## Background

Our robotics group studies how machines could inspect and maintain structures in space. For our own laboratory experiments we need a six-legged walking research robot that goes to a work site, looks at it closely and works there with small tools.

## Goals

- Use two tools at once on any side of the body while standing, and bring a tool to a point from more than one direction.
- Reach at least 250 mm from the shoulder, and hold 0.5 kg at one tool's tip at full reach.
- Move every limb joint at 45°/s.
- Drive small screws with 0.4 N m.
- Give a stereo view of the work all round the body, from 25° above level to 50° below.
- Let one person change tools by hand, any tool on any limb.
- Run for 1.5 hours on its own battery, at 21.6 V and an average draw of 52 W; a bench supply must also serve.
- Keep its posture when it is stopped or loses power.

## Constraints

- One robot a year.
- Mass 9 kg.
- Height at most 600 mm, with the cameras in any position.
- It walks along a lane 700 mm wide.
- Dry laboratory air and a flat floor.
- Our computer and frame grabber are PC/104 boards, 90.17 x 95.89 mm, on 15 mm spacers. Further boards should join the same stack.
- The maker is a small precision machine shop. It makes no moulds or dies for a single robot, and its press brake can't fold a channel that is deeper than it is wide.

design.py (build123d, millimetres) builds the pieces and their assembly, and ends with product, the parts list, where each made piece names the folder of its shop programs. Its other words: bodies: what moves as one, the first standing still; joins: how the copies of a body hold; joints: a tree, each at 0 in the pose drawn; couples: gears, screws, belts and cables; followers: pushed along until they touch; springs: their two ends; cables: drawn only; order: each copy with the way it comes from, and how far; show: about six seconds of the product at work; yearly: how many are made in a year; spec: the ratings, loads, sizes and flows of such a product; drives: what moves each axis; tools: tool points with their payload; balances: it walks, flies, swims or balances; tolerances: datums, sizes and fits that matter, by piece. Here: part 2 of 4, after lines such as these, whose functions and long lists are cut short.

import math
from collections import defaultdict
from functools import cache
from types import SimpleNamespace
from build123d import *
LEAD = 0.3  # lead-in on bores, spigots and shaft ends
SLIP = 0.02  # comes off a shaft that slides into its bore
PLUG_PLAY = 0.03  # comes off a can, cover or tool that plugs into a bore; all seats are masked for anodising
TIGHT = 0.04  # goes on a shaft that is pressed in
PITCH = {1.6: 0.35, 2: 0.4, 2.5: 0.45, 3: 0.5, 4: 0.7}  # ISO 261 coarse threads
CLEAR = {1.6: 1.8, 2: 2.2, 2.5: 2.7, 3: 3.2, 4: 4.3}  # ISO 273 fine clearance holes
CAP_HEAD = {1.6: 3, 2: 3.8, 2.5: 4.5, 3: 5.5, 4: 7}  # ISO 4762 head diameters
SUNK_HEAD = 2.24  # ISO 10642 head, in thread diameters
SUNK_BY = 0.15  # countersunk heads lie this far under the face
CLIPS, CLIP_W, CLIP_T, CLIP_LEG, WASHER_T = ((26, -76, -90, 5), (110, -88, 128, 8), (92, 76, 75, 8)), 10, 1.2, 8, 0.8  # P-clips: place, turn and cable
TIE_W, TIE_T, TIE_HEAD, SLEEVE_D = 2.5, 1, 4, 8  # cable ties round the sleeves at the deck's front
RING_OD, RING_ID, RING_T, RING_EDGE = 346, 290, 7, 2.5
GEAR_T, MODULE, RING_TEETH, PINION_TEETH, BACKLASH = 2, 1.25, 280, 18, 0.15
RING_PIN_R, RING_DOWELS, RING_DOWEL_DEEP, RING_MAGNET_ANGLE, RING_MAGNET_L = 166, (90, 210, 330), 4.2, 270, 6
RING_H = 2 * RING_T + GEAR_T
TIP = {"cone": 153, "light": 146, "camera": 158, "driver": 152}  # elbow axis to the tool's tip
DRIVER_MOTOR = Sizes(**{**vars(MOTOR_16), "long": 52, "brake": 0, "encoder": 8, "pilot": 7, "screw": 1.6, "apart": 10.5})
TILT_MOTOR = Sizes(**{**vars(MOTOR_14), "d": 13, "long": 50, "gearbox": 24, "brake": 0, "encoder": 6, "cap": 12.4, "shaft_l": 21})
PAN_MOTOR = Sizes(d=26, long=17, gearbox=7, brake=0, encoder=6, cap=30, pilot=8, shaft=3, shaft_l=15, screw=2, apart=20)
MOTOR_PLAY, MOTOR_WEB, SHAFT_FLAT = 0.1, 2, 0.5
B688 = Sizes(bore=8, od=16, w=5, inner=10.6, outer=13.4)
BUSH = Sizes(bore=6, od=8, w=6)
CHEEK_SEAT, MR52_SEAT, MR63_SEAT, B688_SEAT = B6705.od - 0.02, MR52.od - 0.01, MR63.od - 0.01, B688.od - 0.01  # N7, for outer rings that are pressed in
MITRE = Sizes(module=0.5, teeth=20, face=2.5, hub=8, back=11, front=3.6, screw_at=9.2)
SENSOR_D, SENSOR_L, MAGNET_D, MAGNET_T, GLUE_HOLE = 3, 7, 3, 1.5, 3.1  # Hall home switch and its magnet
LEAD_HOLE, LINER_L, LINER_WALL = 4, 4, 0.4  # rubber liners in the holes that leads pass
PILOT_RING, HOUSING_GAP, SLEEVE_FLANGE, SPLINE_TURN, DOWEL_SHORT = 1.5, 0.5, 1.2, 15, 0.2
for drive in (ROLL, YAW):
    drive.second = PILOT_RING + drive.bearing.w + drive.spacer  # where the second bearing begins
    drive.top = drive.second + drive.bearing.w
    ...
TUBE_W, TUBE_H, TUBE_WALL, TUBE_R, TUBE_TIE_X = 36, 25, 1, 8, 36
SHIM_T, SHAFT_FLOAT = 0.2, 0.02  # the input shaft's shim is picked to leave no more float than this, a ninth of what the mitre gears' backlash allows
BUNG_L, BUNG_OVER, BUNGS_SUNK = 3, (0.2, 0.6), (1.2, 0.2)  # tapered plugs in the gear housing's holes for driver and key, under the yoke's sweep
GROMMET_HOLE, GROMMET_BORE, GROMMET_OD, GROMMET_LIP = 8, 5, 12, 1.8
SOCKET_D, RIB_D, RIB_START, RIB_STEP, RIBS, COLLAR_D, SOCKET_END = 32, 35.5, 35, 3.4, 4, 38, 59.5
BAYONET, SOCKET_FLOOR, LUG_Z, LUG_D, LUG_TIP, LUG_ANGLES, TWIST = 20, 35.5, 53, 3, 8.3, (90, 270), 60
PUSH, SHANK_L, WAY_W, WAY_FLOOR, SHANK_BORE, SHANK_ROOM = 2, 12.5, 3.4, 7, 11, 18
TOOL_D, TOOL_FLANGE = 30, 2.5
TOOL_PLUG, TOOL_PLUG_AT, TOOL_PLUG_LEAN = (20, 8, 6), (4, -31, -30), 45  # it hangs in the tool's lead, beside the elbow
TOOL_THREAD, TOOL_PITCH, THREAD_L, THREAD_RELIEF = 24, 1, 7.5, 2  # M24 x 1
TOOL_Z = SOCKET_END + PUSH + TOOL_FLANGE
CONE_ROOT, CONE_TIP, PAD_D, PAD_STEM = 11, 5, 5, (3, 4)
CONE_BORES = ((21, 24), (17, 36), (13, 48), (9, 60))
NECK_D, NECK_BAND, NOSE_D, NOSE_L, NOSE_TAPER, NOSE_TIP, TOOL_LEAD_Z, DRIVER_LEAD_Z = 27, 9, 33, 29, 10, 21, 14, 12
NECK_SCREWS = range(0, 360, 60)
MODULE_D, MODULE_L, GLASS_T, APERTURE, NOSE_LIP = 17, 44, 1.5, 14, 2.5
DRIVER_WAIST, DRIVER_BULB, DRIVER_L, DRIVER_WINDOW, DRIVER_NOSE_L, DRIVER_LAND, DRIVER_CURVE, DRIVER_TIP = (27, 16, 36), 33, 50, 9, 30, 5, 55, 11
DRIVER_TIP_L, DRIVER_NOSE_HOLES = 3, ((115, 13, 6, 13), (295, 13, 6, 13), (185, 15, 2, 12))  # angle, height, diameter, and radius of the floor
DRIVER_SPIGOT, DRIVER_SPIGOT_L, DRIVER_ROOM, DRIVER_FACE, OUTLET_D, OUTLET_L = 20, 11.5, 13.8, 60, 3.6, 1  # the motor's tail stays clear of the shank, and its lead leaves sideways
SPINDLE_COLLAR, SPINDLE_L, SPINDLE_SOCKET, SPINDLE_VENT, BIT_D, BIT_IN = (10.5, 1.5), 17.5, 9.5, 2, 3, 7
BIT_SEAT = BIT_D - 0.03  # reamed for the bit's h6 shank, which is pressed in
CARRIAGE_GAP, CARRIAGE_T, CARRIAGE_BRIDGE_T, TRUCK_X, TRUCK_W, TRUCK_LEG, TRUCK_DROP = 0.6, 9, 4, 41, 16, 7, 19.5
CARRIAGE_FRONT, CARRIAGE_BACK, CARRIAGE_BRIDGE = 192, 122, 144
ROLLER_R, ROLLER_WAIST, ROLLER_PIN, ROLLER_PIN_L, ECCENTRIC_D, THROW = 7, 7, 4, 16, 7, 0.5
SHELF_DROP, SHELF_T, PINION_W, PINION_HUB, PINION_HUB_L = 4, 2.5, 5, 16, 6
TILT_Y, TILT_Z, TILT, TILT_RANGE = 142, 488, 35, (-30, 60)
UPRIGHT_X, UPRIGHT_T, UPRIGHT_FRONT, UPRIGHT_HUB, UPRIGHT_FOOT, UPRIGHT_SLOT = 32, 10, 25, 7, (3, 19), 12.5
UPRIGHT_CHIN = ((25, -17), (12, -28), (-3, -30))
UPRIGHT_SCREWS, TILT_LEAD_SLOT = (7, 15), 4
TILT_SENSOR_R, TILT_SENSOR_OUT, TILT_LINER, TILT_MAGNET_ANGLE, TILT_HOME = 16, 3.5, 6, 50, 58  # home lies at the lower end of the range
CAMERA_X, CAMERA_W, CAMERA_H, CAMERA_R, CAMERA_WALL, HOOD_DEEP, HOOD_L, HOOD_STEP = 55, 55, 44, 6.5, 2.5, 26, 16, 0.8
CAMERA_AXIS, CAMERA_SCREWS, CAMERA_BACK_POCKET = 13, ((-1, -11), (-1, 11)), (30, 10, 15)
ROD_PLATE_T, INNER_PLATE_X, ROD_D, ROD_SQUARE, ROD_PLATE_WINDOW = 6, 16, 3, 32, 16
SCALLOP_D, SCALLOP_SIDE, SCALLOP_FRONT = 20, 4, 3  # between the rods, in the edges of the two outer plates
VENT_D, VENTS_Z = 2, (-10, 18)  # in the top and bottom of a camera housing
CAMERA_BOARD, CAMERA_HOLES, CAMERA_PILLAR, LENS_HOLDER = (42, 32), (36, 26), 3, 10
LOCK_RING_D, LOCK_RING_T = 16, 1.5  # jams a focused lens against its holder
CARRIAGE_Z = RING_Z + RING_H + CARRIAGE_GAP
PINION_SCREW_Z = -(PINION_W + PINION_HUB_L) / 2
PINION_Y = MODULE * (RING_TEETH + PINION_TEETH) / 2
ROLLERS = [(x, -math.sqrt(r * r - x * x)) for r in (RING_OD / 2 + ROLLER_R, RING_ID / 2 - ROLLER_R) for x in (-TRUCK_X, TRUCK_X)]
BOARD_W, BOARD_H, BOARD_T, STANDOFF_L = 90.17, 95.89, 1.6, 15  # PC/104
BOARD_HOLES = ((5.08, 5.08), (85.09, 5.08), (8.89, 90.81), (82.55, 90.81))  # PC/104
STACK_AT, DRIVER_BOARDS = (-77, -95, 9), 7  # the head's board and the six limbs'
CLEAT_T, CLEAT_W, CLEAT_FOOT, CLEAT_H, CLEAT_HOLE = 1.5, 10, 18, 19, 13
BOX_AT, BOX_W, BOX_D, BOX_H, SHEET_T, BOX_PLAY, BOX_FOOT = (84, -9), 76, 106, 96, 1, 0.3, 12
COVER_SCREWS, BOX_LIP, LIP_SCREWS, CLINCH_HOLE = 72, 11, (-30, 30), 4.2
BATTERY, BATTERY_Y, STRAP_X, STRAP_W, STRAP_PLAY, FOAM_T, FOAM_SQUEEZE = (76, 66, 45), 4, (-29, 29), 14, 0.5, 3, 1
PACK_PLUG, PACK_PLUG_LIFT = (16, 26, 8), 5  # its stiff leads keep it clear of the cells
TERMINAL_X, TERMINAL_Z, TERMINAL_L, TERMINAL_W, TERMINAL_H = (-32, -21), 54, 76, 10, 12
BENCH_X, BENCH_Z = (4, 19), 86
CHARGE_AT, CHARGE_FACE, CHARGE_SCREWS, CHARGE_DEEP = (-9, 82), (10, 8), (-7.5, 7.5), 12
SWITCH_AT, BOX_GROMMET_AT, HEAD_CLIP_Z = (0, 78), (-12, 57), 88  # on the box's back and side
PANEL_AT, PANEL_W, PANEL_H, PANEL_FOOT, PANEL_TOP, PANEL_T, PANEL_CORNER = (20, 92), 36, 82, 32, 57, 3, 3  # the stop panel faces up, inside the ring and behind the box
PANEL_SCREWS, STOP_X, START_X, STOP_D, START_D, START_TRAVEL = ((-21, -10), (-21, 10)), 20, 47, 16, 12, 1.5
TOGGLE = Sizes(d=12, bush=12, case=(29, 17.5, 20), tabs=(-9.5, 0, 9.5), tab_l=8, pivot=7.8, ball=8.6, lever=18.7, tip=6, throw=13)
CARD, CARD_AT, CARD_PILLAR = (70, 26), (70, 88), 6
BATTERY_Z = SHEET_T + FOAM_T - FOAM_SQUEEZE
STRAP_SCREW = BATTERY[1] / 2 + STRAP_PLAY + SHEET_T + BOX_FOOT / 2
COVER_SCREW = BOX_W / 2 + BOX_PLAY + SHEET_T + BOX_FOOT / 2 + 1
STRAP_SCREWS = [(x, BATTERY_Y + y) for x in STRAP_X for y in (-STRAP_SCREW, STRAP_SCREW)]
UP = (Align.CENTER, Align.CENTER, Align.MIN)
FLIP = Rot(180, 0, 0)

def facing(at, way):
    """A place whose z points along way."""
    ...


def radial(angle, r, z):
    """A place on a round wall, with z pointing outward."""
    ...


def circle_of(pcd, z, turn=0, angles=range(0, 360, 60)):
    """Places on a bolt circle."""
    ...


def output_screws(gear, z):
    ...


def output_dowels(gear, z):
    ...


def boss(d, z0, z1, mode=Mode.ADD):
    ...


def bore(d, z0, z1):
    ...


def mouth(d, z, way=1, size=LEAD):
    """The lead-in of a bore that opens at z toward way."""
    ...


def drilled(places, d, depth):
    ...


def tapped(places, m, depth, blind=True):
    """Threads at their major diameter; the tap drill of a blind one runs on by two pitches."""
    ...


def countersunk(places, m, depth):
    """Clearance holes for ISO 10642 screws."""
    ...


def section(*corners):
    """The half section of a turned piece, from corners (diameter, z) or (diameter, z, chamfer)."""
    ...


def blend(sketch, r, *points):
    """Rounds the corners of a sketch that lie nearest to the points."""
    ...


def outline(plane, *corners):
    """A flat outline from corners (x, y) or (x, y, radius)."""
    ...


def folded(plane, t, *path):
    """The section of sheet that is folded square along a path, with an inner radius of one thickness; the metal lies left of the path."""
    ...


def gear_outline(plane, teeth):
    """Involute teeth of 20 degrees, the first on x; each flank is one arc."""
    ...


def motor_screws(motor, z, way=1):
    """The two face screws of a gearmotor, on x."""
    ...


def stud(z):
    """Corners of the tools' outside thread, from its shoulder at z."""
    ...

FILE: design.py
def nut(depth):
    """Corners of the tools' inside thread, from the end of its tap bore to its mouth at z = 0."""
    return (TOOL_THREAD - TOOL_PITCH, depth), (TOOL_THREAD - TOOL_PITCH, THREAD_L + 1), (TOOL_THREAD, THREAD_L + 1), (TOOL_THREAD, 0, LEAD)


CROSS_Z = LUG_Z - SOCKET_END
NOTCH_Z = CROSS_Z - PUSH + (WAY_W - LUG_D) / 2
# Each lug's way is cut in two halves: its angle round the shank, and its middle line across and along the shank
LUG_WAYS = [(a, ((0, NOTCH_Z), (0, CROSS_Z), (-BAYONET / 2, CROSS_Z))) for a in LUG_ANGLES]
LUG_WAYS += [(a - TWIST, ((0, -SHANK_L - WAY_W), (0, CROSS_Z), (BAYONET / 2, CROSS_Z))) for a in LUG_ANGLES]


def way_floor(angle):
    return Plane(Rot(0, 0, angle) * Plane.YZ.offset(WAY_FLOOR).location)


@cache
def make_tool_shank():
    """The tool is pushed home and turned clockwise until the lugs meet the ends of their ways; the spring then draws them into the notches."""
    plug, end = BAYONET - PLUG_PLAY, TOOL_FLANGE + THREAD_L  # 20 f7
    with BuildPart() as shank:
        revolve(section((SHANK_BORE, -SHANK_L), (plug, -SHANK_L, 1), (plug, 0), (TOOL_D, 0, LEAD), (TOOL_D, TOOL_FLANGE, LEAD), *stud(TOOL_FLANGE),
                        (SHANK_ROOM, end, LEAD), (SHANK_ROOM, TOOL_FLANGE), (SHANK_BORE, TOOL_FLANGE)), Axis.Z)
        for angle, line in LUG_WAYS:
            with BuildSketch(way_floor(angle)):
                for a, b in zip(line, line[1:]):
                    SlotCenterPoint((Vector(a) + Vector(b)) / 2, b, WAY_W)
            extrude(amount=BAYONET / 2, mode=Mode.SUBTRACT)
    return shank.part


CONE_L = TIP["cone"] - TOOL_Z - PAD_D / 2


@cache
def make_foot_cone():
    with BuildPart() as cone:
        revolve(section((TOOL_D, 0, LEAD), (TOOL_D, CONE_ROOT), (CONE_TIP, CONE_L), (0, CONE_L), (0, CONE_ROOT + 1), *nut(CONE_ROOT + 1)), Axis.Z)
        for d, depth in CONE_BORES:
            bore(d, 0, depth)
        bore(PAD_STEM[0], CONE_L - PAD_STEM[1] - 1, CONE_L)
    return cone.part


def barrel_length(tool):
    return TIP[tool] - TOOL_Z - NOSE_L


def barrel(tool):
    """The body of the work light or the close-up camera; a ring of set screws in its neck centres the module."""
    long = barrel_length(tool)
    neck = long - NECK_BAND
    with BuildPart() as part:
        revolve(section((TOOL_D, 0, LEAD), (TOOL_D, neck, 1), (NECK_D, neck), (NECK_D, long), *stud(long), (MODULE_D + 0.1, long + THREAD_L, LEAD), (MODULE_D + 0.1, neck - 3), *nut(neck - 3)), Axis.Z)
        tapped([radial(a, NECK_D / 2, long - NECK_BAND / 2) for a in NECK_SCREWS], 4, NECK_D / 4, blind=False)
        drilled([radial(270, TOOL_D / 2, TOOL_LEAD_Z)], LEAD_HOLE, TOOL_D / 4)
    return part.part


@cache
def make_light_barrel():
    return barrel("light")


@cache
def make_camera_barrel():
    return barrel("camera")


@cache
def make_tool_nose():
    with BuildPart() as nose:
        revolve(section((NOSE_D, 0, 1), (NOSE_D, NOSE_L - NOSE_TAPER), (NOSE_TIP, NOSE_L), (APERTURE, NOSE_L, 0.5), (APERTURE, NOSE_L - NOSE_LIP),
                        (MODULE_D + 0.2, NOSE_L - NOSE_LIP), (MODULE_D + 0.2, THREAD_L + 5), *nut(THREAD_L + 5)), Axis.Z)
    return nose.part


DRIVER_END = DRIVER_L + THREAD_L + DRIVER_SPIGOT_L
SPINDLE_Z = DRIVER_END - B688.w


@cache
def make_driver_body():
    """Its spigot centres the nose and seats the bearing that takes the bit's thrust."""
    waist, start, stop = DRIVER_WAIST
    motor, end, web, spigot = DRIVER_MOTOR, DRIVER_L + THREAD_L, DRIVER_FACE + MOTOR_WEB, DRIVER_SPIGOT - SLIP
    with BuildPart() as body:
        revolve(section((TOOL_D, 0, LEAD), (TOOL_D, start, 0.5), (waist, start), (waist, stop), (DRIVER_BULB, stop + 6), (DRIVER_BULB, DRIVER_L, LEAD), *stud(DRIVER_L),
                        (spigot, end), (spigot, DRIVER_END, LEAD), (B688_SEAT, DRIVER_END, LEAD), (B688_SEAT, SPINDLE_Z), (DRIVER_ROOM, SPINDLE_Z), (DRIVER_ROOM, web), (motor.pilot, web),
                        (motor.pilot, DRIVER_FACE), (motor.d + MOTOR_PLAY, DRIVER_FACE), (motor.d + MOTOR_PLAY, stop), *nut(stop)), Axis.Z)
        drilled([radial(a, waist / 2, (start + stop) / 2) for a in (0, 90, 180, 270)], DRIVER_WINDOW, waist / 4)
        drilled([radial(270, TOOL_D / 2, DRIVER_LEAD_Z)], LEAD_HOLE, TOOL_D / 6)
        drilled(motor_screws(motor, web), CLEAR[motor.screw], MOTOR_WEB)
    return body.part


@cache
def make_driver_nose():
    seat = DRIVER_END - DRIVER_L + 0.1
    with BuildPart() as nose:
        with BuildSketch(Plane.XZ):
            with BuildLine():
                Polyline((DRIVER_TIP / 2, DRIVER_NOSE_L), (0, DRIVER_NOSE_L), (0, 0), (DRIVER_BULB / 2, 0), (DRIVER_BULB / 2, DRIVER_LAND))
                RadiusArc((DRIVER_BULB / 2, DRIVER_LAND), (DRIVER_TIP / 2, DRIVER_NOSE_L), -DRIVER_CURVE)
            make_face()
        revolve(axis=Axis.Z)
        bore(DRIVER_BULB, DRIVER_NOSE_L - DRIVER_TIP_L, DRIVER_NOSE_L)
        boss(DRIVER_TIP, DRIVER_NOSE_L - DRIVER_TIP_L, DRIVER_NOSE_L)
        for angle, z, d, floor in DRIVER_NOSE_HOLES:
            drilled([radial(angle, DRIVER_BULB / 2, z)], d, DRIVER_BULB / 2 - floor)
        revolve(section((0, 0), (0, THREAD_L + 4), *nut(THREAD_L + 4)[:-1], (TOOL_THREAD, 0)), Axis.Z, mode=Mode.SUBTRACT)
        mouth(TOOL_THREAD, 0, -1)
        bore(DRIVER_SPIGOT, 0, seat)
        mouth(DRIVER_SPIGOT, THREAD_L + 4, -1)
        bore(DRIVER_ROOM, 0, seat + SPINDLE_COLLAR[1] + 0.5)
        bore(BUSH.od, 0, DRIVER_NOSE_L)
        mouth(BUSH.od, DRIVER_NOSE_L)
    return nose.part


D_BORE = DRIVER_MOTOR.shaft + SLIP
D_FLAT = D_BORE / 2 - SHAFT_FLAT
SPINDLE_HUB = B688.bore + SLIP / 4  # ground to k5


@cache
def make_driver_spindle():
    """It is pressed into the ball bearing up to its collar, and its journal runs in the nose's bush: the motor only turns it.
    The flat of its D-bore takes the torque over 9 mm, with 150 MPa at the peak."""
    (collar, wide), hub, journal = SPINDLE_COLLAR, SPINDLE_HUB, BUSH.bore - 2 * SLIP
    with BuildPart() as spindle:
        revolve(section((0, 0), (hub, 0, LEAD), (hub, B688.w), (collar, B688.w), (collar, B688.w + wide), (journal, B688.w + wide), (journal, SPINDLE_L, 0.5), (0, SPINDLE_L)), Axis.Z)
        bore(SPINDLE_VENT, 0, SPINDLE_L)
        bore(BIT_SEAT, SPINDLE_L - BIT_IN, SPINDLE_L)  # its floor takes the bit's thrust
        with BuildSketch():
            Circle(D_BORE / 2)
            with Locations((0, D_FLAT)):
                Rectangle(D_BORE, D_BORE, align=(Align.CENTER, Align.MIN), mode=Mode.SUBTRACT)
        extrude(amount=SPINDLE_SOCKET, mode=Mode.SUBTRACT)
        mouth(D_BORE, 0, -1)
    return spindle.part


# ---------------------------------------------------------------- head

UPRIGHT_HOLES = [(side * (UPRIGHT_X + UPRIGHT_T / 2), y - TILT_Y) for side in (-1, 1) for y in UPRIGHT_SCREWS]
PAN_SENSOR = Pos(TRUCK_X, -math.sqrt(RING_PIN_R ** 2 - TRUCK_X ** 2), CARRIAGE_T)
CARRIAGE_CLIP = Pos(0, -(CARRIAGE_BACK + CARRIAGE_BRIDGE) / 2, CARRIAGE_BRIDGE_T)  # takes the pull of the head's cable
HEAD_CABLE_D = 5
HEAD_CLIP_SCREW = Pos(HEAD_CABLE_D / 2 + CLIP_LEG, 0)
TILT_SENSOR, TILT_MAGNET = [Rot(0, 0, a) * Pos(TILT_SENSOR_R, 0) for a in (TILT_MAGNET_ANGLE - TILT_HOME, TILT_MAGNET_ANGLE)]
ECCENTRICS = [Pos(x, y) * Rot(0, 0, 180 * (x < 0)) * Pos(THROW, 0) for x, y in ROLLERS[:2]]
RODS = [(CAMERA_AXIS + u * ROD_SQUARE / 2, w * ROD_SQUARE / 2) for u in (-1, 1) for w in (-1, 1)]
ROD_SCREWS = [facing((u, w + math.copysign((CAMERA_H - ROD_SQUARE) / 2, w), ROD_PLATE_T / 2), (0, w, 0)) for u, w in RODS[:2]]
ROD_SCREWS += [facing((CAMERA_AXIS + CAMERA_H / 2, w, ROD_PLATE_T / 2), (1, 0, 0)) for u, w in RODS[2:]]


@cache
def make_carriage():
    inner, outer, shelf = TRUCK_X - TRUCK_W / 2, TRUCK_X + TRUCK_W / 2, PAN_MOTOR.d / 2
    with BuildPart() as carriage:
        with BuildSketch() as plan:
            with Locations((0, -(CARRIAGE_FRONT + CARRIAGE_BACK) / 2)):
                RectangleRounded(2 * outer, CARRIAGE_FRONT - CARRIAGE_BACK, 2)
            with Locations((0, -CARRIAGE_BRIDGE)):
                Rectangle(2 * inner, CARRIAGE_FRONT, align=(Align.CENTER, Align.MAX), mode=Mode.SUBTRACT)
            blend(plan, 5.5, (-inner, -CARRIAGE_BRIDGE), (inner, -CARRIAGE_BRIDGE))
        extrude(amount=CARRIAGE_T)
        with Locations((0, 0, CARRIAGE_BRIDGE_T)):
            Box(2 * UPRIGHT_X - 2, 2 * CARRIAGE_FRONT, CARRIAGE_T, align=UP, mode=Mode.SUBTRACT)
        with BuildSketch() as legs:  # guards in front of the outer rollers
            with Locations(*[(x, TRUCK_LEG / 2 - CARRIAGE_FRONT) for x in (-TRUCK_X, TRUCK_X)]):
                RectangleRounded(TRUCK_W, TRUCK_LEG, 2)
        extrude(amount=-TRUCK_DROP)
        with BuildSketch(Plane.XY.offset(-SHELF_DROP)) as arm:  # shelf for the pan motor
            with Locations((-TRUCK_X, -CARRIAGE_FRONT)):
                Rectangle(TRUCK_X, TRUCK_LEG, align=Align.MIN)
            with Locations((0, -PINION_Y)):
                Circle(shelf - 0.5)
            blend(arm, 5.5, (-shelf, -CARRIAGE_FRONT), (-shelf, TRUCK_LEG - CARRIAGE_FRONT))
        extrude(amount=SHELF_DROP + CARRIAGE_BRIDGE_T)
        with Locations((-shelf - 1, -PINION_Y, SHELF_T - SHELF_DROP)):
            Box(3 * shelf, 3 * shelf, CARRIAGE_T, align=(Align.MIN, Align.CENTER, Align.MIN), mode=Mode.SUBTRACT)
        with Locations((0, -PINION_Y, 0)):
            bore(PAN_MOTOR.pilot, -SHELF_DROP, 0)
            drilled(motor_screws(PAN_MOTOR, -SHELF_DROP, -1), CLEAR[2], SHELF_T)
        tapped([(*p, CARRIAGE_T) for p in ROLLERS[2:]], 3, CARRIAGE_T, blind=False)
        drilled([p * Pos(0, 0, CARRIAGE_T) for p in ECCENTRICS], ECCENTRIC_D, CARRIAGE_T)
        tapped([p * radial(0, TRUCK_W / 2 - THROW, CARRIAGE_T / 2) for p in ECCENTRICS], 3, TRUCK_W / 2 - THROW, blind=False)
        countersunk([Pos(*p) * FLIP for p in UPRIGHT_HOLES], 3, CARRIAGE_T)
        drilled([PAN_SENSOR], GLUE_HOLE, CARRIAGE_T)
        tapped([CARRIAGE_CLIP * HEAD_CLIP_SCREW], 4, CARRIAGE_BRIDGE_T, blind=False)
    return carriage.part


@cache
def make_roller_eccentric():
    """Carries an outer roller. Turned by that roller's screw, it takes up the play on the ring; a set screw locks it."""
    with BuildPart() as eccentric:
        revolve(section((0, 0), (ECCENTRIC_D - SLIP, 0, LEAD), (ECCENTRIC_D - SLIP, CARRIAGE_T, LEAD), (0, CARRIAGE_T)), Axis.Z)
        tapped([(-THROW, 0, CARRIAGE_T)], 3, CARRIAGE_T, blind=False)
    return eccentric.part


@cache
def make_roller():
    """A spool whose cones run on the ring's chamfers and whose waist clears the teeth; z = 0 is the ring's middle."""
    top, cone = RING_H / 2 + CARRIAGE_GAP - 0.05, RING_H / 2 - RING_EDGE
    low, flange, waist = top - ROLLER_PIN_L + 0.1, 2 * ROLLER_R + 3, cone - ROLLER_R + ROLLER_WAIST / 2
    with BuildPart() as roller:
        revolve(section((ROLLER_PIN + 0.05, low), (flange, low), (flange, -cone - 1.5), (ROLLER_WAIST, -waist), (ROLLER_WAIST, waist), (flange, cone + 1.5), (flange, top), (ROLLER_PIN + 0.05, top)), Axis.Z)
    return roller.part


@cache
def make_pan_pinion():
    with BuildPart() as pinion:
        extrude(gear_outline(Plane.XY.offset(-PINION_W / 2), PINION_TEETH), PINION_W)
        boss(PINION_HUB, -PINION_W / 2 - PINION_HUB_L, 0)
        bore(PAN_MOTOR.shaft, -PINION_W - PINION_HUB_L, PINION_W)
        tapped([radial(270, PINION_HUB / 2, PINION_SCREW_Z)], 2.5, PINION_HUB / 2, blind=False)
    return pinion.part


UPRIGHT_H = TILT_Z - CARRIAGE_Z - CARRIAGE_T


@cache
def make_upright():
    """x points forward from the tilt axis, y up; the lower rods swing through its slot and under its chin."""
    hub, (toe, heel), (nose, jaw, throat) = UPRIGHT_HUB, UPRIGHT_FOOT, UPRIGHT_CHIN
    slot = -hub - UPRIGHT_SLOT / 2
    with BuildPart() as upright:
        extrude(outline(Plane.XY, (-hub, hub, 3), (-hub, slot), (-heel, slot), (-heel, -UPRIGHT_H), (-toe, -UPRIGHT_H), (*throat, 2.5), (*jaw, 8), (*nose, 4), (UPRIGHT_FRONT, hub, 2)), UPRIGHT_T, dir=(0, 0, 1))
        with BuildSketch():
            with Locations((-heel, slot)):
                SlotOverall(2 * (heel + hub + 4), UPRIGHT_SLOT)
        extrude(amount=UPRIGHT_T, mode=Mode.SUBTRACT)
        bore(TILT_MOTOR.shaft, 0, UPRIGHT_T)
        drilled([TILT_SENSOR * Pos(0, 0, UPRIGHT_T)], GLUE_HOLE, UPRIGHT_T)
        tapped([facing((0, hub, UPRIGHT_T / 2), (0, 1, 0))], 3, hub, blind=False)
        tapped([facing((-x, -UPRIGHT_H, UPRIGHT_T / 2), (0, -1, 0)) for x in UPRIGHT_SCREWS], 3, 8)
    return upright.part


@cache
def make_rod_plate():
    """x is the line of sight from the tilt axis; two of them brace the rods."""
    with BuildPart() as plate:
        with BuildSketch():
            with Locations((CAMERA_AXIS, 0)):
                RectangleRounded(CAMERA_H, CAMERA_H, 4)
            with Locations((CAMERA_AXIS + 6, 0)):
                Circle(ROD_PLATE_WINDOW / 2, mode=Mode.SUBTRACT)
        extrude(amount=ROD_PLATE_T)
        bore(MR63_SEAT, 0, ROD_PLATE_T)  # takes a tilt bearing, and the tilt motor's pilot
        drilled([(*p, ROD_PLATE_T) for p in RODS], ROD_D, ROD_PLATE_T)
        drilled([(*p, ROD_PLATE_T) for p in CAMERA_SCREWS], CLEAR[3], ROD_PLATE_T)
        drilled([TILT_MAGNET * Pos(0, 0, ROD_PLATE_T)], GLUE_HOLE, ROD_PLATE_T)
        drilled(motor_screws(TILT_MOTOR, ROD_PLATE_T), CLEAR[1.6], ROD_PLATE_T)
        tapped(ROD_SCREWS, 2.5, (CAMERA_H - ROD_SQUARE) / 2, blind=False)
    return plate.part


@cache
def make_camera_plate():
    """A rod plate with scalloped edges; it carries a camera and a tilt bearing."""
    out = (CAMERA_H + SCALLOP_D) / 2
    with BuildPart() as plate:
        add(make_rod_plate())
        with Locations((CAMERA_AXIS, out - SCALLOP_SIDE), (CAMERA_AXIS, SCALLOP_SIDE - out), (CAMERA_AXIS + out - SCALLOP_FRONT, 0)):
            bore(SCALLOP_D, 0, ROD_PLATE_T)
    return plate.part


@cache
def make_camera_rod():
    with BuildPart() as rod:
        revolve(section((0, -CAMERA_X), (ROD_D - SLIP, -CAMERA_X, LEAD), (ROD_D - SLIP, CAMERA_X, LEAD), (0, CAMERA_X)), Axis.Z)
    return rod.part


HOOD_FLOOR, CAMERA_LEAD_Y = CAMERA_H / 2 - HOOD_DEEP, CAMERA_HOLES[1] / 2 + 1
TILT_LEAD = Pos(TILT_MOTOR.long - 4 - CAMERA_W / 2, 0, -CAMERA_H / 2) * FLIP
CAMERA_BOARD_SCREWS = [(x * CAMERA_HOLES[0] / 2, y * CAMERA_HOLES[1] / 2) for x in (-1, 1) for y in (-1, 1)]


@cache
def make_camera_housing():
    """z is the line of sight; the rod plate lies on -x, and the bore from that side takes the tilt motor, whose lead slides along the slot in the back."""
    half, (wide, high, deep) = CAMERA_H / 2, CAMERA_BACK_POCKET
    with BuildPart() as housing:
        with BuildSketch(Plane.XY.offset(-half)):
            RectangleRounded(CAMERA_W, CAMERA_H, CAMERA_R)
        extrude(amount=CAMERA_H - HOOD_L)
        with BuildSketch(Plane.XY.offset(half)):
            RectangleRounded(CAMERA_W - 2 * HOOD_STEP, CAMERA_H - 2 * HOOD_STEP, CAMERA_R - HOOD_STEP)
        extrude(amount=-HOOD_L)
        with BuildSketch(Plane.XY.offset(half)):
            RectangleRounded(CAMERA_W - 2 * CAMERA_WALL, CAMERA_H - 2 * CAMERA_WALL, CAMERA_R - 2)
        extrude(amount=-HOOD_DEEP, mode=Mode.SUBTRACT)
        with BuildSketch(Plane.XY.offset(-half)):
            with Locations((0, CAMERA_LEAD_Y), (0, -CAMERA_LEAD_Y)):
                SlotOverall(wide, high)
        extrude(amount=deep, mode=Mode.SUBTRACT)
        tapped([(*p, HOOD_FLOOR) for p in CAMERA_BOARD_SCREWS], 2, 4.2)
        drilled([(0, y * CAMERA_LEAD_Y, HOOD_FLOOR) for y in (-1, 1)], LEAD_HOLE, CAMERA_H / 2)
        drilled([radial(a, half, z) for a in (90, 270) for z in VENTS_Z], VENT_D, 2 * CAMERA_WALL)
        drilled([facing((-CAMERA_W / 2, 0, -CAMERA_AXIS), (-1, 0, 0))], TILT_MOTOR.d + 1, TILT_MOTOR.long + 3)
        with BuildSketch(Plane.XY.offset(-half)):
            SlotCenterPoint((-CAMERA_W / 2, 0), (TILT_LEAD.position.X, 0), TILT_LEAD_SLOT)
        extrude(amount=half - CAMERA_AXIS, mode=Mode.SUBTRACT)
        tapped([facing((-CAMERA_W / 2, w, u - CAMERA_AXIS), (-1, 0, 0)) for u, w in CAMERA_SCREWS], 3, 7)
    return housing.part


# ---------------------------------------------------------------- boards and battery box


def board(holes):
    with BuildPart() as part:
        Box(BOARD_W, BOARD_H, BOARD_T, align=Align.MIN)
        drilled([(*p, BOARD_T) for p in holes], CLEAR[3], BOARD_T)
    return part.part

POWER_BOARD_HOLES = [(BOARD_W - x, y) for x, y in BOARD_HOLES]  # it faces the other way


@cache
def make_driver_board():
    return board(BOARD_HOLES)


@cache
def make_head_board():
    return board(BOARD_HOLES)


@cache
def make_power_board():
    return board(POWER_BOARD_HOLES)


def hat(half, high):
    """The path of a strap or hood that stands on two feet."""
    return (-half - SHEET_T - BOX_FOOT, 0), (-half, 0), (-half, high), (half, high), (half, 0), (half + SHEET_T + BOX_FOOT, 0)


CLEAT_PATH = (0, CLEAT_H), (0, 0), (CLEAT_FOOT, 0)
BOX_PATH = (BOX_LIP - BOX_D / 2, BOX_H), (-BOX_D / 2, BOX_H), (-BOX_D / 2, 0), (BOX_D / 2, 0), (BOX_D / 2, BOX_H)
PANEL_PATH = (-PANEL_FOOT, 0), (0, 0), (0, PANEL_H), (PANEL_TOP, PANEL_H)
HOOD_PATH, STRAP_PATH = hat(BOX_W / 2 + BOX_PLAY, BOX_H), hat(BATTERY[1] / 2 + STRAP_PLAY, BATTERY[2] + BATTERY_Z - SHEET_T)
SIDE_PATH = HOOD_PATH[:3]  # the hood is too deep for the brake, and is parted at its inner top edge
COVER_PATH = ((HOOD_PATH[2][0] - SHEET_T, HOOD_PATH[2][1]), *HOOD_PATH[3:])


@cache
def make_stack_cleat():
    with BuildPart() as cleat:
        extrude(folded(Plane.XZ, CLEAT_T, *CLEAT_PATH), CLEAT_W / 2, both=True)
        drilled([(CLEAT_HOLE, 0, CLEAT_T), facing((CLEAT_T, 0, STACK_AT[2] + BOARD_HOLES[0][1]), (1, 0, 0))], 3.4, CLEAT_T)
    return cleat.part


TERMINAL_SCREWS = [(x, TERMINAL_Z + z * (TERMINAL_L / 2 - 4)) for x in TERMINAL_X for z in (-1, 1)]


def box_front(x, z):
    return Plane.XZ.location * Pos(x, z, BOX_D / 2)


def box_back(x, z):
    return Rot(0, 0, 180) * box_front(-x, z)


LIP_NUTS = [Pos(x, BOX_LIP / 2 + SHEET_T / 2 - BOX_D / 2, BOX_H) for x in LIP_SCREWS]
CHARGE, CHARGE_WINDOW = box_front(*CHARGE_AT), [size + 0.4 for size in CHARGE_FACE]
BOX_CLIP = Plane(origin=(-BOX_W / 2 - BOX_PLAY - SHEET_T, -BOX_AT[1], HEAD_CLIP_Z), x_dir=(0, -1, 0), z_dir=(-1, 0, 0)).location


@cache
def make_box_body():
    """The cover is screwed to the lip of its front wall, which takes the push of the plugs."""
    with BuildPart() as body:
        extrude(folded(Plane.YZ, SHEET_T, *BOX_PATH), BOX_W / 2, both=True)
        drilled([(*p, SHEET_T) for p in STRAP_SCREWS] + [box_front(*p) for p in TERMINAL_SCREWS], 3.4, SHEET_T)
        drilled(LIP_NUTS, CLINCH_HOLE, SHEET_T)
        drilled([box_front(x, BENCH_Z) for x in BENCH_X], 8.2, SHEET_T)
        drilled([CHARGE * Pos(0, y) for y in CHARGE_SCREWS], CLEAR[2], SHEET_T)
        with Locations(CHARGE):
            Box(*CHARGE_WINDOW, 4 * SHEET_T, mode=Mode.SUBTRACT)
        for at, d in ((SWITCH_AT, TOGGLE.d + 0.2), (BOX_GROMMET_AT, GROMMET_HOLE)):
            drilled([box_back(*at)], d, SHEET_T)
    return body.part


def box_panel(path, side, holes, d):
    with BuildPart() as panel:
        extrude(folded(Plane.XZ, SHEET_T, *path), BOX_D / 2, both=True)
        drilled([(side * COVER_SCREW, y / 2, SHEET_T) for y in (-COVER_SCREWS, COVER_SCREWS)], 3.4, SHEET_T)
        drilled(holes, d, SHEET_T)
    return panel.part


@cache
def make_box_side():
    return box_panel(SIDE_PATH, -1, [BOX_CLIP * HEAD_CLIP_SCREW], CLEAR[4])


@cache
def make_box_cover():
    return box_panel(COVER_PATH, 1, [p * Pos(0, 0, SHEET_T) for p in LIP_NUTS], 3.4)


STOP_PLACE, START_PLACE = [Pos(x, 0, PANEL_H + PANEL_T) for x in (STOP_X, START_X)]


@cache
def make_stop_panel():
    """The yellow ground of the stop button, which is pressed straight down between the standing feet; a blow of 200 N bends it to 80 MPa."""
    with BuildPart() as panel:
        extrude(folded(Plane.XZ, PANEL_T, *PANEL_PATH), PANEL_W / 2, both=True)
        corners = panel.edges().filter_by(Axis.Z).group_by(Axis.X)
        fillet(corners[0] + corners[-1], PANEL_CORNER)
        drilled([(*p, PANEL_T) for p in PANEL_SCREWS], 4.5, PANEL_T)
        drilled([STOP_PLACE], STOP_D + 0.3, PANEL_T)
        drilled([START_PLACE], START_D + 0.3, PANEL_T)
    return panel.part


@cache
def make_battery_strap():
    with BuildPart() as strap:
        extrude(folded(Plane.YZ, SHEET_T, *STRAP_PATH), STRAP_W / 2, both=True)
        drilled([(0, y, SHEET_T) for y in (-STRAP_SCREW, STRAP_SCREW)], 3.4, SHEET_T)
    return strap.part


@cache
def make_battery_pad():
    """The strap squeezes it by a third."""
    with BuildPart() as pad:
        with BuildSketch():
            RectangleRounded(BATTERY[0] - 6, BATTERY[1] - 6, 3)
        extrude(amount=FOAM_T)
    return pad.part


# ---------------------------------------------------------------- bought parts

HEX_KEY = {1.6: 1.5, 2: 1.5, 2.5: 2, 3: 2.5, 4: 3}


def hex_socket(across, z, depth):
    with BuildSketch(Plane.XY.offset(z)) as key:
        RegularPolygon(across / 2, 6, major_radius=False)
    extrude(key.sketch, -depth, mode=Mode.SUBTRACT)


@cache
def make_cap_screw(m, long):  # ISO 4762
    with BuildPart() as screw:
        revolve(section((0, -long), (m, -long, 0.6 * PITCH[m]), (m, 0), (CAP_HEAD[m], 0), (CAP_HEAD[m], m, 0.08 * m), (0, m)), Axis.Z)
        hex_socket(HEX_KEY[m], m, 0.55 * m)
    return screw.part


@cache
def make_sunk_screw(m, long):  # ISO 10642
    with BuildPart() as screw:
        revolve(section((0, -long), (m, -long, 0.6 * PITCH[m]), (m, (1 - SUNK_HEAD) * m / 2), (SUNK_HEAD * m, 0), (0, 0)), Axis.Z)
        hex_socket(0.63 * m, 0, 0.44 * m)
    return screw.part


@cache
def make_button_screw(m, long):  # ISO 7380
    with BuildPart() as screw:
        with BuildSketch(Plane.XZ):
            with BuildLine():
                Polyline((0.4 * m, 0.55 * m), (0, 0.55 * m), (0, -long), (m / 2 - 0.3, -long), (m / 2, 0.3 - long), (m / 2, 0), (0.94 * m, 0), (0.94 * m, 0.08 * m))
                RadiusArc((0.94 * m, 0.08 * m), (0.4 * m, 0.55 * m), -m)
            make_face()
        revolve(axis=Axis.Z)
        hex_socket(0.63 * m, 0.55 * m, 0.35 * m)
    return screw.part


@cache
def make_set_screw(m, long):  # ISO 4026
    with BuildPart() as screw:
        revolve(section((0, -long), (m, -long, 0.6 * PITCH[m]), (m, 0), (0, 0)), Axis.Z)
        hex_socket(m / 2, 0, 0.39 * long)
    return screw.part


@cache
def make_dowel(d, long):  # ISO 8734
    with BuildPart() as pin:
        revolve(section((0, 0), (d, 0, d / 10), (d, long, d / 10), (0, long)), Axis.Z)
    return pin.part


def hexagon(across, z0, z1):
    with BuildSketch(Plane.XY.offset(z0)) as flats:
        RegularPolygon(across / 2, 6, major_radius=False)
    extrude(flats.sketch, z1 - z0)


@cache
def make_nut(across, d, high):  # ISO 4032, and the thin nuts of sockets and switches
    with BuildPart() as part:
        hexagon(across, 0, high)
        bore(d, 0, high)
    return part.part


@cache
def make_clinch_nut():  # M3, for 1 mm sheet
    with BuildPart() as part:
        revolve(section((3, -0.9), (CLINCH_HOLE, -0.9), (CLINCH_HOLE, 0), (6.3, 0), (6.3, 1.5), (3, 1.5)), Axis.Z)
    return part.part


@cache
def make_washer():  # ISO 7089 M4
    with BuildPart() as washer:
        boss(9, 0, WASHER_T)
        bore(4.3, 0, WASHER_T)
    return washer.part


@cache
def make_shim_ring(bearing):
    with BuildPart() as shim:
        boss(bearing.inner, 0, SHIM_T)
        bore(bearing.bore + 0.05, 0, SHIM_T)
    return shim.part


@cache
def make_standoff():
    with BuildPart() as standoff:
        hexagon(5.5, 0, STANDOFF_L)
        boss(3, -6, 0)
        bore(3, STANDOFF_L - 6, STANDOFF_L)
    return standoff.part


@cache
def make_shoulder_screw():
    with BuildPart() as screw:
        revolve(section((0, -7), (3, -7, 0.3), (3, 0), (ROLLER_PIN, 0), (ROLLER_PIN, ROLLER_PIN_L), (7, ROLLER_PIN_L), (7, ROLLER_PIN_L + 3, 0.3), (0, ROLLER_PIN_L + 3)), Axis.Z)
        hex_socket(2, ROLLER_PIN_L + 3, 1.5)
    return screw.part


@cache
def make_magnet(long):
    with BuildPart() as magnet:
        revolve(section((0, 0), (MAGNET_D, 0, 0.15), (MAGNET_D, long, 0.15), (0, long)), Axis.Z)
    return magnet.part


@cache
def make_home_switch():
    with BuildPart() as switch:
        boss(SENSOR_D, -SENSOR_L, 0)
    return switch.part


def race(b, ball):
    """The path of the balls; the row of balls is drawn as a ring that belongs to the outer race"""
    with Locations((0, 0, b.w / 2)):
        Torus((b.inner + b.outer) / 4, 0.42 * (b.outer - b.inner) + (0 if ball else 0.02), mode=Mode.ADD if ball else Mode.SUBTRACT)


@cache
def make_outer_ring(b):
    edge = b.w / 16
    with BuildPart() as ring:
        revolve(section((b.outer, 0), (b.od, 0, edge), (b.od, b.w, edge), (b.outer, b.w)), Axis.Z)
        race(b, ball=True)
        for z in (edge, b.w - 2 * edge):  # shields
            revolve(section((b.inner + 0.2, z), (b.outer, z), (b.outer, z + edge), (b.inner + 0.2, z + edge)), Axis.Z)
    return ring.part


@cache
def make_inner_ring(b):
    with BuildPart() as ring:
        revolve(section((b.bore, 0, b.w / 16), (b.inner, 0), (b.inner, b.w), (b.bore, b.w, b.w / 16)), Axis.Z)
        race(b, ball=False)
    return ring.part


@cache
def make_spindle_bush():
    with BuildPart() as bush:
        revolve(section((BUSH.bore, 0), (BUSH.od + TIGHT, 0, LEAD), (BUSH.od + TIGHT, BUSH.w, LEAD), (BUSH.bore, BUSH.w)), Axis.Z)
    return bush.part


@cache
def make_circular_spline(gear):
    with BuildPart() as ring:
        revolve(section((1.002 * gear.pd, 0), (gear.od, 0, LEAD), (gear.od, gear.w, LEAD), (1.002 * gear.pd, gear.w)), Axis.Z)  # its fine teeth are drawn as a smooth face
        drilled(circle_of(gear.pcd, gear.w), gear.hole, gear.w)
    return ring.part


@cache
def make_flexspline(gear):
    d, t, low = 0.993 * gear.pd, 0.012 * gear.pd, -gear.cup
    with BuildPart() as cup:
        revolve(section((gear.bore, low), (gear.boss, low), (gear.boss, low + t / 2), (d - t, low + t / 2, 3.5 * t), (d - t, -t), (d, 0), (d, gear.w), (d - 3 * t, gear.w),
                        (d - 3 * t, low + 1.5 * t, 3 * t), (gear.boss, low + 1.5 * t), (gear.boss, low + gear.boss_t), (gear.bore, low + gear.boss_t)), Axis.Z)
        drilled(output_screws(gear, low + gear.boss_t), gear.boss_hole, gear.boss_t)
        drilled(output_dowels(gear, low + gear.boss_t), gear.pin, gear.boss_t)
    return cup.part


@cache
def make_wave_generator(gear):
    """The cam in its thin ball bearing; the ellipse, a few tenths, and the hub's second set screw aren't drawn"""
    d, ball, path = 0.95 * gear.pd, 0.07 * gear.pd, 0.82 * gear.pd
    with BuildPart() as cam:
        revolve(section((gear.shaft, 0), (d, 0, 0.2), (d, gear.w - 0.3), (path + 0.8 * ball, gear.w - 0.3), (path + 0.8 * ball, gear.w / 2), (path - 0.8 * ball, gear.w / 2),
                        (path - 0.8 * ball, gear.w - 0.3), (gear.hub, gear.w - 0.3), (gear.hub, gear.w + gear.hub_h), (gear.shaft, gear.w + gear.hub_h, 0.2)), Axis.Z)
        with Locations((0, 0, gear.w / 2)), PolarLocations(path / 2, 23):
            Sphere(ball / 2)
        drilled([radial(90, gear.hub / 2, gear.w + gear.hub_h / 2)], 2, gear.hub / 2)
    return cam.part


@cache
def make_gearmotor(motor):
    """Gearbox, motor, brake and encoder behind the face at z = 0."""
    d, tail = motor.d, motor.encoder - motor.long
    joints = (-motor.gearbox, tail + motor.brake) if motor.brake else (-motor.gearbox,)
    seams = [corner for z in joints for corner in ((d, z, 0.2), (d - 0.8, z), (d - 0.8, z - 0.6), (d, z - 0.6, 0.2))]
    with BuildPart() as case:
        revolve(section((motor.shaft + 0.06, 1), (motor.pilot - SLIP, 1, 0.2), (motor.pilot - SLIP, 0), (d, 0, LEAD), *seams,
                        (d, tail, 0.2), (motor.cap, tail), (motor.cap, -motor.long, 0.8), (0, -motor.long), (0, -5), (motor.shaft + 0.06, -5)), Axis.Z)
        drilled(motor_screws(motor, 0), motor.screw, 3.5)
        if motor is DRIVER_MOTOR:  # the lead's outlet, in line with the body's grommet
            with Locations(radial(270, 0, DRIVER_LEAD_Z - DRIVER_FACE)):
                boss(OUTLET_D, 0, motor.cap / 2 + OUTLET_L)
    return case.part


@cache
def make_motor_shaft(motor):
    with BuildPart() as shaft:
        revolve(section((0, -4.97), (motor.shaft, -4.97), (motor.shaft, motor.shaft_l, LEAD), (0, motor.shaft_l)), Axis.Z)
        with Locations((0, motor.shaft / 2 - SHAFT_FLAT, 2)):
            Box(motor.shaft, motor.shaft, motor.shaft_l, align=(Align.CENTER, Align.MIN, Align.MIN), mode=Mode.SUBTRACT)
    return shaft.part


@cache
def make_mitre_gear():
    """Straight bevel teeth that run toward the apex at z = 0; the set screw lies on y, a quarter pitch from a tooth."""
    m, cone = MITRE.module, MITRE.module * MITRE.teeth / math.sqrt(2)
    inner = 1 - MITRE.face / cone
    spot = lambda side, up: Vector(side, (cone + up) / math.sqrt(2), (cone - up) / math.sqrt(2))
    form = [(0.53, -0.7), (0.47, -0.3), (0.37, 0), (0.28, 0.25), (0.15, m)]  # half thickness, height over the pitch cone
    tooth = [spot(s, h) for s, h in form] + [spot(-s, h) for s, h in form[::-1]]
    root = spot(0, -1.25 * m)
    with BuildPart() as gear:
        revolve(section((3, MITRE.front), (2 * inner * root.Y, MITRE.front), (2 * root.Y, root.Z), (MITRE.hub, root.Z + root.Y - MITRE.hub / 2), (MITRE.hub, MITRE.back, LEAD), (3, MITRE.back, 0.2)), Axis.Z)
        one = Solid.make_loft([Wire.make_polygon([p * k for p in tooth]) for k in (inner, 1)], ruled=True)
        with PolarLocations(0, MITRE.teeth, 90 / MITRE.teeth):
            add(one)
        drilled([radial(90, MITRE.hub / 2, MITRE.screw_at)], 2, MITRE.hub / 2)
    return gear.part


@cache
def make_grommet():
    panel = SHEET_T
    with BuildPart() as part:
        revolve(section((GROMMET_BORE, GROMMET_LIP, 0.4), (GROMMET_OD, GROMMET_LIP, 0.7), (GROMMET_OD, 0), (GROMMET_HOLE, 0), (GROMMET_HOLE, -panel), (GROMMET_OD, -panel),
                        (GROMMET_OD, -panel - GROMMET_LIP, 0.7), (GROMMET_BORE, -panel - GROMMET_LIP, 0.4)), Axis.Z)
    return part.part


@cache
def make_liner(hole, long):
    with BuildPart() as liner:
        revolve(section((hole - 2 * LINER_WALL, 0), (hole + 0.1, 0), (hole + 0.1, -long, 0.15), (hole - 2 * LINER_WALL, -long)), Axis.Z)
    return liner.part


@cache
def make_hole_plug(hole):
    small, large = [hole + over for over in BUNG_OVER]
    with BuildPart() as plug:
        revolve(section((0, -BUNG_L), (small, -BUNG_L, LEAD), (large, 0), (0, 0)), Axis.Z)
    return plug.part


@cache
def make_foot_pad():
    with BuildPart() as pad:
        Sphere(PAD_D / 2, 0, 90, align=None)
        boss(PAD_STEM[0] - 0.05, -PAD_STEM[1], 0)
    return pad.part


@cache
def make_tool_module():
    with BuildPart() as module:
        revolve(section((0, -MODULE_L), (MODULE_D, -MODULE_L, 1), (MODULE_D, 0, 0.5), (APERTURE - 1, 0), (5, -4), (0, -4)), Axis.Z)
    return module.part


@cache
def make_tool_glass():
    with BuildPart() as glass:
        boss(MODULE_D, 0, GLASS_T)
    return glass.part


@cache
def make_hex_bit():
    long = TIP["driver"] - TOOL_Z - SPINDLE_Z - SPINDLE_L
    with BuildPart() as bit:
        boss(BIT_D, -BIT_IN, 1)
        hexagon(2.5, 1, long)
        chamfer(bit.faces().sort_by(Axis.Z)[-1].edges(), 0.4)
        chamfer(bit.faces().sort_by(Axis.Z)[0].edges(), 0.5)
    return bit.part


@cache
def make_camera_board():
    with BuildPart() as camera:
        with Locations((0, 0, CAMERA_PILLAR)):
            Box(*CAMERA_BOARD, BOARD_T, align=UP)
            with Locations((-14, 3, BOARD_T), (14, -3, BOARD_T)):
                Box(6, 9, 1.5, align=UP)
        with Locations((0, 0, CAMERA_PILLAR + BOARD_T)):  # lens holder, M12 x 0.5
            Box(16, 16, 4, align=UP)
            boss(14, 0, LENS_HOLDER)
            bore(12, 2, LENS_HOLDER)
        with Locations(*CAMERA_BOARD_SCREWS):
            boss(4.5, 0, CAMERA_PILLAR)
            bore(CLEAR[2], 0, CAMERA_PILLAR + BOARD_T)
    return camera.part


@cache
def make_camera_lens():
    with BuildPart() as lens:
        revolve(section((0, 4), (12, 4, 0.3), (12, 12), (15, 12), (15, 17, 0.5), (11, 17), (8, 15), (0, 15)), Axis.Z)
        with Locations((0, 0, 10)):
            Sphere(6.2, 53, 90, align=None)
    return lens.part


@cache
def make_lens_lock_ring():  # M12 x 0.5; its knurl isn't drawn
    with BuildPart() as ring:
        revolve(section((12, 0), (LOCK_RING_D, 0, 0.2), (LOCK_RING_D, LOCK_RING_T, 0.2), (12, LOCK_RING_T)), Axis.Z)
    return ring.part


CARD_SCREWS = [(CARD_AT[0] + x, CARD_AT[1] - 8) for x in (-28, 4)]
CHIPS = [(x, y) for x in (50, 64, 78) for y in (22, 36, 50, 64)] + [(x, y) for x in (20, 34) for y in (70, 84)]
BUS_H = 9


def pc104_module():
    add(board(BOARD_HOLES))
    with Locations(*[(*p, BOARD_T) for p in CHIPS]):
        Box(10, 6, 1.6, align=UP)
        Box(9.5, 10, 0.8, align=UP)
    with Locations((27, 42, BOARD_T)):
        Box(24, 24, 3, align=UP)
    with Locations((BOARD_W / 2, 10, BOARD_T)):  # PC/104 bus socket
        Box(68, 5, BUS_H, align=UP)


@cache
def make_frame_grabber():
    with BuildPart() as module:
        pc104_module()
    return module.part


@cache
def make_computer():
    with BuildPart() as module:
        pc104_module()
        with Locations((BOARD_W / 2, 10, BUS_H - STANDOFF_L)):  # bus pins, which enter the frame grabber's socket
            Box(66, 3, STANDOFF_L - BUS_H, align=UP)
        with Locations((CARD_AT[0] - 12, CARD_AT[1] - 8, BOARD_T)):  # the wireless card's socket
            Box(20, 4, CARD_PILLAR, align=UP)
        with Locations(*CARD_SCREWS):
            boss(4.5, BOARD_T, BOARD_T + CARD_PILLAR)
            bore(2, BOARD_T, BOARD_T + CARD_PILLAR)
    return module.part


@cache
def make_computer_header():
    with BuildPart() as header:
        with Locations((3.5, BOARD_H / 2, BOARD_T)):
            Box(9, 72, 9, align=UP)
            with Locations((0, 0, 3)):
                Box(5, 64, 6, align=UP, mode=Mode.SUBTRACT)
    return header.part


@cache
def make_wireless_card():
    with BuildPart() as card:
        with Locations(CARD_AT):
            Box(*CARD, 1, align=UP)
            with Locations((-10, 2, 1)):
                Box(20, 14, 2, align=UP)
            with Locations((16, -4, 1)):
                Cylinder(3, 1.5, align=UP)
        drilled([(*p, 1) for p in CARD_SCREWS], CLEAR[2], 1)
    return card.part


@cache
def make_battery():
    with BuildPart() as pack:
        Box(*BATTERY, align=UP)
        fillet(pack.edges().filter_by(Axis.X), 3)
    return pack.part


@cache
def make_terminal_block():
    with BuildPart() as block:
        Box(TERMINAL_W, TERMINAL_L, 3, align=UP)
        Box(TERMINAL_W, TERMINAL_L - 15, TERMINAL_H, align=UP)
        chamfer(block.edges().filter_by(Axis.Y).group_by(Axis.Z)[-1], 2)
        drilled([(0, 5 * k - 27.5, TERMINAL_H) for k in range(12)], 3.2, 3)
        drilled([(0, y * (TERMINAL_L / 2 - 4), 3) for y in (-1, 1)], 3.4, 3)
    return block.part


@cache
def make_bench_socket():
    with BuildPart() as socket:
        revolve(section((0, -14), (8, -14), (8, 0), (11, 0), (11, 2.5, 0.6), (4, 2.5, 0.5), (4, -12), (0, -12)), Axis.Z)
        with Locations((0, 0, -22)):
            Box(4.8, 0.8, 8, align=UP)
    return socket.part


@cache
def make_charge_socket():
    """For a 5.5 x 2.5 barrel plug; its two ears lie behind the wall."""
    with BuildPart() as socket:
        with Locations((0, 0, -CHARGE_DEEP)):
            Box(*CHARGE_FACE, CHARGE_DEEP + 1, align=UP)
        with BuildSketch(Plane.XY.offset(-SHEET_T)):
            SlotCenterToCenter(CHARGE_SCREWS[1] - CHARGE_SCREWS[0], 4.6, rotation=90)
        extrude(amount=-3)
        drilled([(0, y, -SHEET_T) for y in CHARGE_SCREWS], 2, 3)
        bore(5.8, -8, 1)
        boss(2.5, -8, -1)
        with Locations(*[(x, 0, -CHARGE_DEEP - 4) for x in (-3, 3)]):
            Box(0.5, 2.8, 4, align=UP)
    return socket.part


@cache
def make_pack_plug():
    wide, long, high = PACK_PLUG
    with BuildPart() as plug:
        Box(wide, long / 2, high, align=(Align.CENTER, Align.MAX, Align.MIN))
        chamfer(plug.edges().filter_by(Axis.Y).group_by(Axis.X)[0], 2)  # key
        Box(wide - 1, long / 2, high - 0.5, align=(Align.CENTER, Align.MIN, Align.MIN))
    return plug.part


@cache
def make_start_body():
    with BuildPart() as body:
        revolve(section((0, -18), (START_D, -18), (START_D, 0), (14, 0), (14, 1.5, 0.4), (9.2, 1.5), (9.2, -3), (0, -3)), Axis.Z)
        with Locations(*[(x, 0, -23) for x in (-2.5, 2.5)]):
            Box(0.5, 2, 5, align=UP)
    return body.part


@cache
def make_start_button():
    with BuildPart() as button:
        revolve(section((0, -1.5), (9, -1.5), (9, 3.5, 0.4), (0, 3.5)), Axis.Z)
    return button.part


@cache
def make_stop_body():
    with BuildPart() as body:
        revolve(section((0, -28), (STOP_D, -28), (STOP_D, 0), (20, 0), (20, 5, 1), (13.4, 5), (13.4, -1), (0, -1)), Axis.Z)
        with Locations((0, 0, -34)), GridLocations(8, 8, 2, 2):
            Box(2.8, 0.5, 6, align=UP)
    return body.part


@cache
def make_stop_head():
    with BuildPart() as head:
        boss(30, 13, 27)
        fillet(head.edges().group_by(Axis.Z)[-1], 7)
        boss(13.2, 3, 13)
    return head.part


@cache
def make_switch_body():
    with BuildPart() as body:
        with Locations((0, 0, -TOGGLE.case[2])):
            Box(*TOGGLE.case, align=UP)
            with Locations(*[(x, 0, -TOGGLE.tab_l) for x in TOGGLE.tabs]):
                Box(0.8, 6.3, TOGGLE.tab_l, align=UP)
        revolve(section((0, 0), (TOGGLE.d, 0), (TOGGLE.d, TOGGLE.bush, 0.8), (TOGGLE.ball + 0.1, TOGGLE.bush), (TOGGLE.ball + 0.1, 3), (0, 3)), Axis.Z)
    return body.part


@cache
def make_switch_lever():
    with BuildPart() as lever:
        Sphere(TOGGLE.ball / 2)
        Cone(2, TOGGLE.tip / 2, TOGGLE.lever, align=UP)
        with Locations((0, 0, TOGGLE.lever)):
            Sphere(TOGGLE.tip / 2, 0, 90, align=None)
    return lever.part


@cache
def make_tool_plug():
    long, wide, high = TOOL_PLUG
    with BuildPart() as plug:
        Box(long / 2, wide, high, align=(Align.MAX, Align.CENTER, Align.MIN))
        with Locations((0, 0, 0.5)):
            Box(long / 2, wide - 1, high - 1, align=(Align.MIN, Align.CENTER, Align.MIN))
        with Locations((1, 0, high - 0.5)):  # latch
            Box(long / 3, wide / 3, 1.2, align=UP)
    return plug.part


@cache
def make_cable_tie():
    """Drawn closed, with its tail cut off; the sleeve runs along z."""
    with BuildPart() as tie:
        with BuildSketch():
            Circle(SLEEVE_D / 2 + TIE_T)
            with Locations((0, SLEEVE_D / 2)):
                Rectangle(TIE_HEAD, TIE_HEAD, align=(Align.CENTER, Align.MIN))
            Circle(SLEEVE_D / 2, mode=Mode.SUBTRACT)
        extrude(amount=TIE_W / 2, both=True)
    return tie.part


@cache
def make_tube_tie():
    """Drawn closed round an upper tube, which runs along x."""
    with BuildPart() as tie:
        with BuildSketch(Plane.YZ):
            RectangleRounded(TUBE_W + 2 * TIE_T, TUBE_H + 2 * TIE_T, TUBE_R + TIE_T)
            with Locations((-TUBE_W / 2, 0)):
                Rectangle(TIE_HEAD, TIE_HEAD, align=(Align.MAX, Align.CENTER))
            RectangleRounded(TUBE_W, TUBE_H, TUBE_R, mode=Mode.SUBTRACT)
        extrude(amount=TIE_W / 2, both=True)
    return tie.part


@cache
def make_p_clip(d):
    """Drawn closed; the cable runs along y."""
    with BuildPart() as clip:
        with BuildSketch(Plane.XZ):
            Rectangle(d / 2 + CLIP_LEG + CLIP_W / 2, 2 * CLIP_T, align=Align.MIN)
            with Locations((0, d / 2 + CLIP_T)):
                Circle(d / 2 + CLIP_T)
                Circle(d / 2, mode=Mode.SUBTRACT)
        extrude(amount=CLIP_W / 2, both=True)
        fillet(clip.edges().filter_by(Axis.Z).group_by(Axis.X)[-1], 0.4 * CLIP_W)
        drilled([(d / 2 + CLIP_LEG, 0, 2 * CLIP_T)], 4.4, 2 * CLIP_T)
    return clip.part


# ---------------------------------------------------------------- putting it together

AT, BODIES = defaultdict(list), defaultdict(list)
JOINS, JOINTS, COUPLES, FOLLOWERS, SPRINGS, DRIVES, TOOLS, CABLES, ORDER = [], [], [], [], [], [], [], [], []
X, Y, Z, NX, NY, NZ = (1, 0, 0), (0, 1, 0), (0, 0, 1), (-1, 0, 0), (0, -1, 0), (0, 0, -1)
TURN_OVER = Rot(0, 180, 0)


def point(place, at=(0, 0, 0)):
    return [round(v, 3) for v in (place * Pos(*at)).position]


def way(place, along=Z):
    return [round(v, 6) for v in (place * Pos(*along)).position - place.position]


def put(piece, body, *places):
    """Stands copies of a piece on a body, and gives their names."""
    first = len(AT[piece]) + 1
    AT[piece] += places
    names = [f"{piece}-{first + k}" for k in range(len(places))]
    BODIES[body] += names
    return names


def step(names, place=Pos(), along=Z, travel=30):
    return {"put": names, "from": way(place, along), "travel": travel}


def first(names):
    return {"put": names}


def group(name, *steps):
    ORDER.append({"group": name, "steps": list(steps)})
    return ["@" + name]


def join(names, to, how):
    JOINS.extend([name, to[0], how] for name in names)
    return names


def screws(kind, m, long, body, places, travel=None):
    """The step that drives screws which lie parallel."""
    return step(put(f"{kind} screw M{m:g}x{long:g}", body, *places), places[0], Z, travel or long + 6)


def sunk(m, long, body, places):
    return screws("Countersunk", m, long, body, [p * Pos(0, 0, -SUNK_BY) for p in places])


def set_screw(m, long, body, place, r, z, angle=90, travel=20):
    """A set screw whose tip bears at the radius r."""
    return screws("Set", m, long, body, [place * radial(angle, r + long, z)], travel)


def bearing(size, outer_body, inner_body, place):
    return put(f"Bearing {size} outer ring", outer_body, place) + put(f"Bearing {size} inner ring", inner_body, place)


def motor(kind, case_body, shaft_body, place, shaft_place=None):
    return put(kind, case_body, place) + put(f"{kind} shaft", shaft_body, shaft_place or place)


def magnet(body, holder, place):
    return step(join(put("Magnet", body, place * FLIP), holder, "glue"), place, Z, 5)


def home_switch(body, holder, place, along=Z):
    return step(join(put("Home switch", body, place * Pos(0, 0, -0.1)), holder, "glue"), place, along, 12)


def liner(body, holder, place, kind="Lead", travel=5):
    return step(join(put(f"{kind} grommet", body, place), holder, "press"), place, Z, travel)


def hinge(name, on, place, along=Z, limits=None, **more):
    JOINTS.append({"name": name, "type": "hinge", "on": on, "moves": name, "at": point(place), "axis": way(place, along), **({"range": list(limits)} if limits else {}), **more})


def slide(name, on, place, along, limits, **more):
    JOINTS.append({"name": name, "type": "slide", "on": on, "moves": name, "at": point(place), "axis": way(place, along), "range": list(limits), **more})


def torque_dowels(gear, long, body, output, place, end):
    """The step that presses an output's two dowels in; they end just short of the height end."""
    return step(join(put(f"Dowel {gear.pin:g}x{long}", body, *[place * p for p in output_dowels(gear, end - DOWEL_SHORT - long)]), output, "press"), place, Z, long + 2)


def drive(joint, by, rated, peak, speed, **more):
    DRIVES.append({"joint": joint, "by": by, "rated": rated, "peak": peak, "speed": speed, **more})


def cable(d, finish, *through):
    """Each station is (body, place, point, direction)."""
    CABLES.append({"d": d, "finish": finish, "through": [[body, point(place, at), way(place, along)] for body, place, at, along in through]})
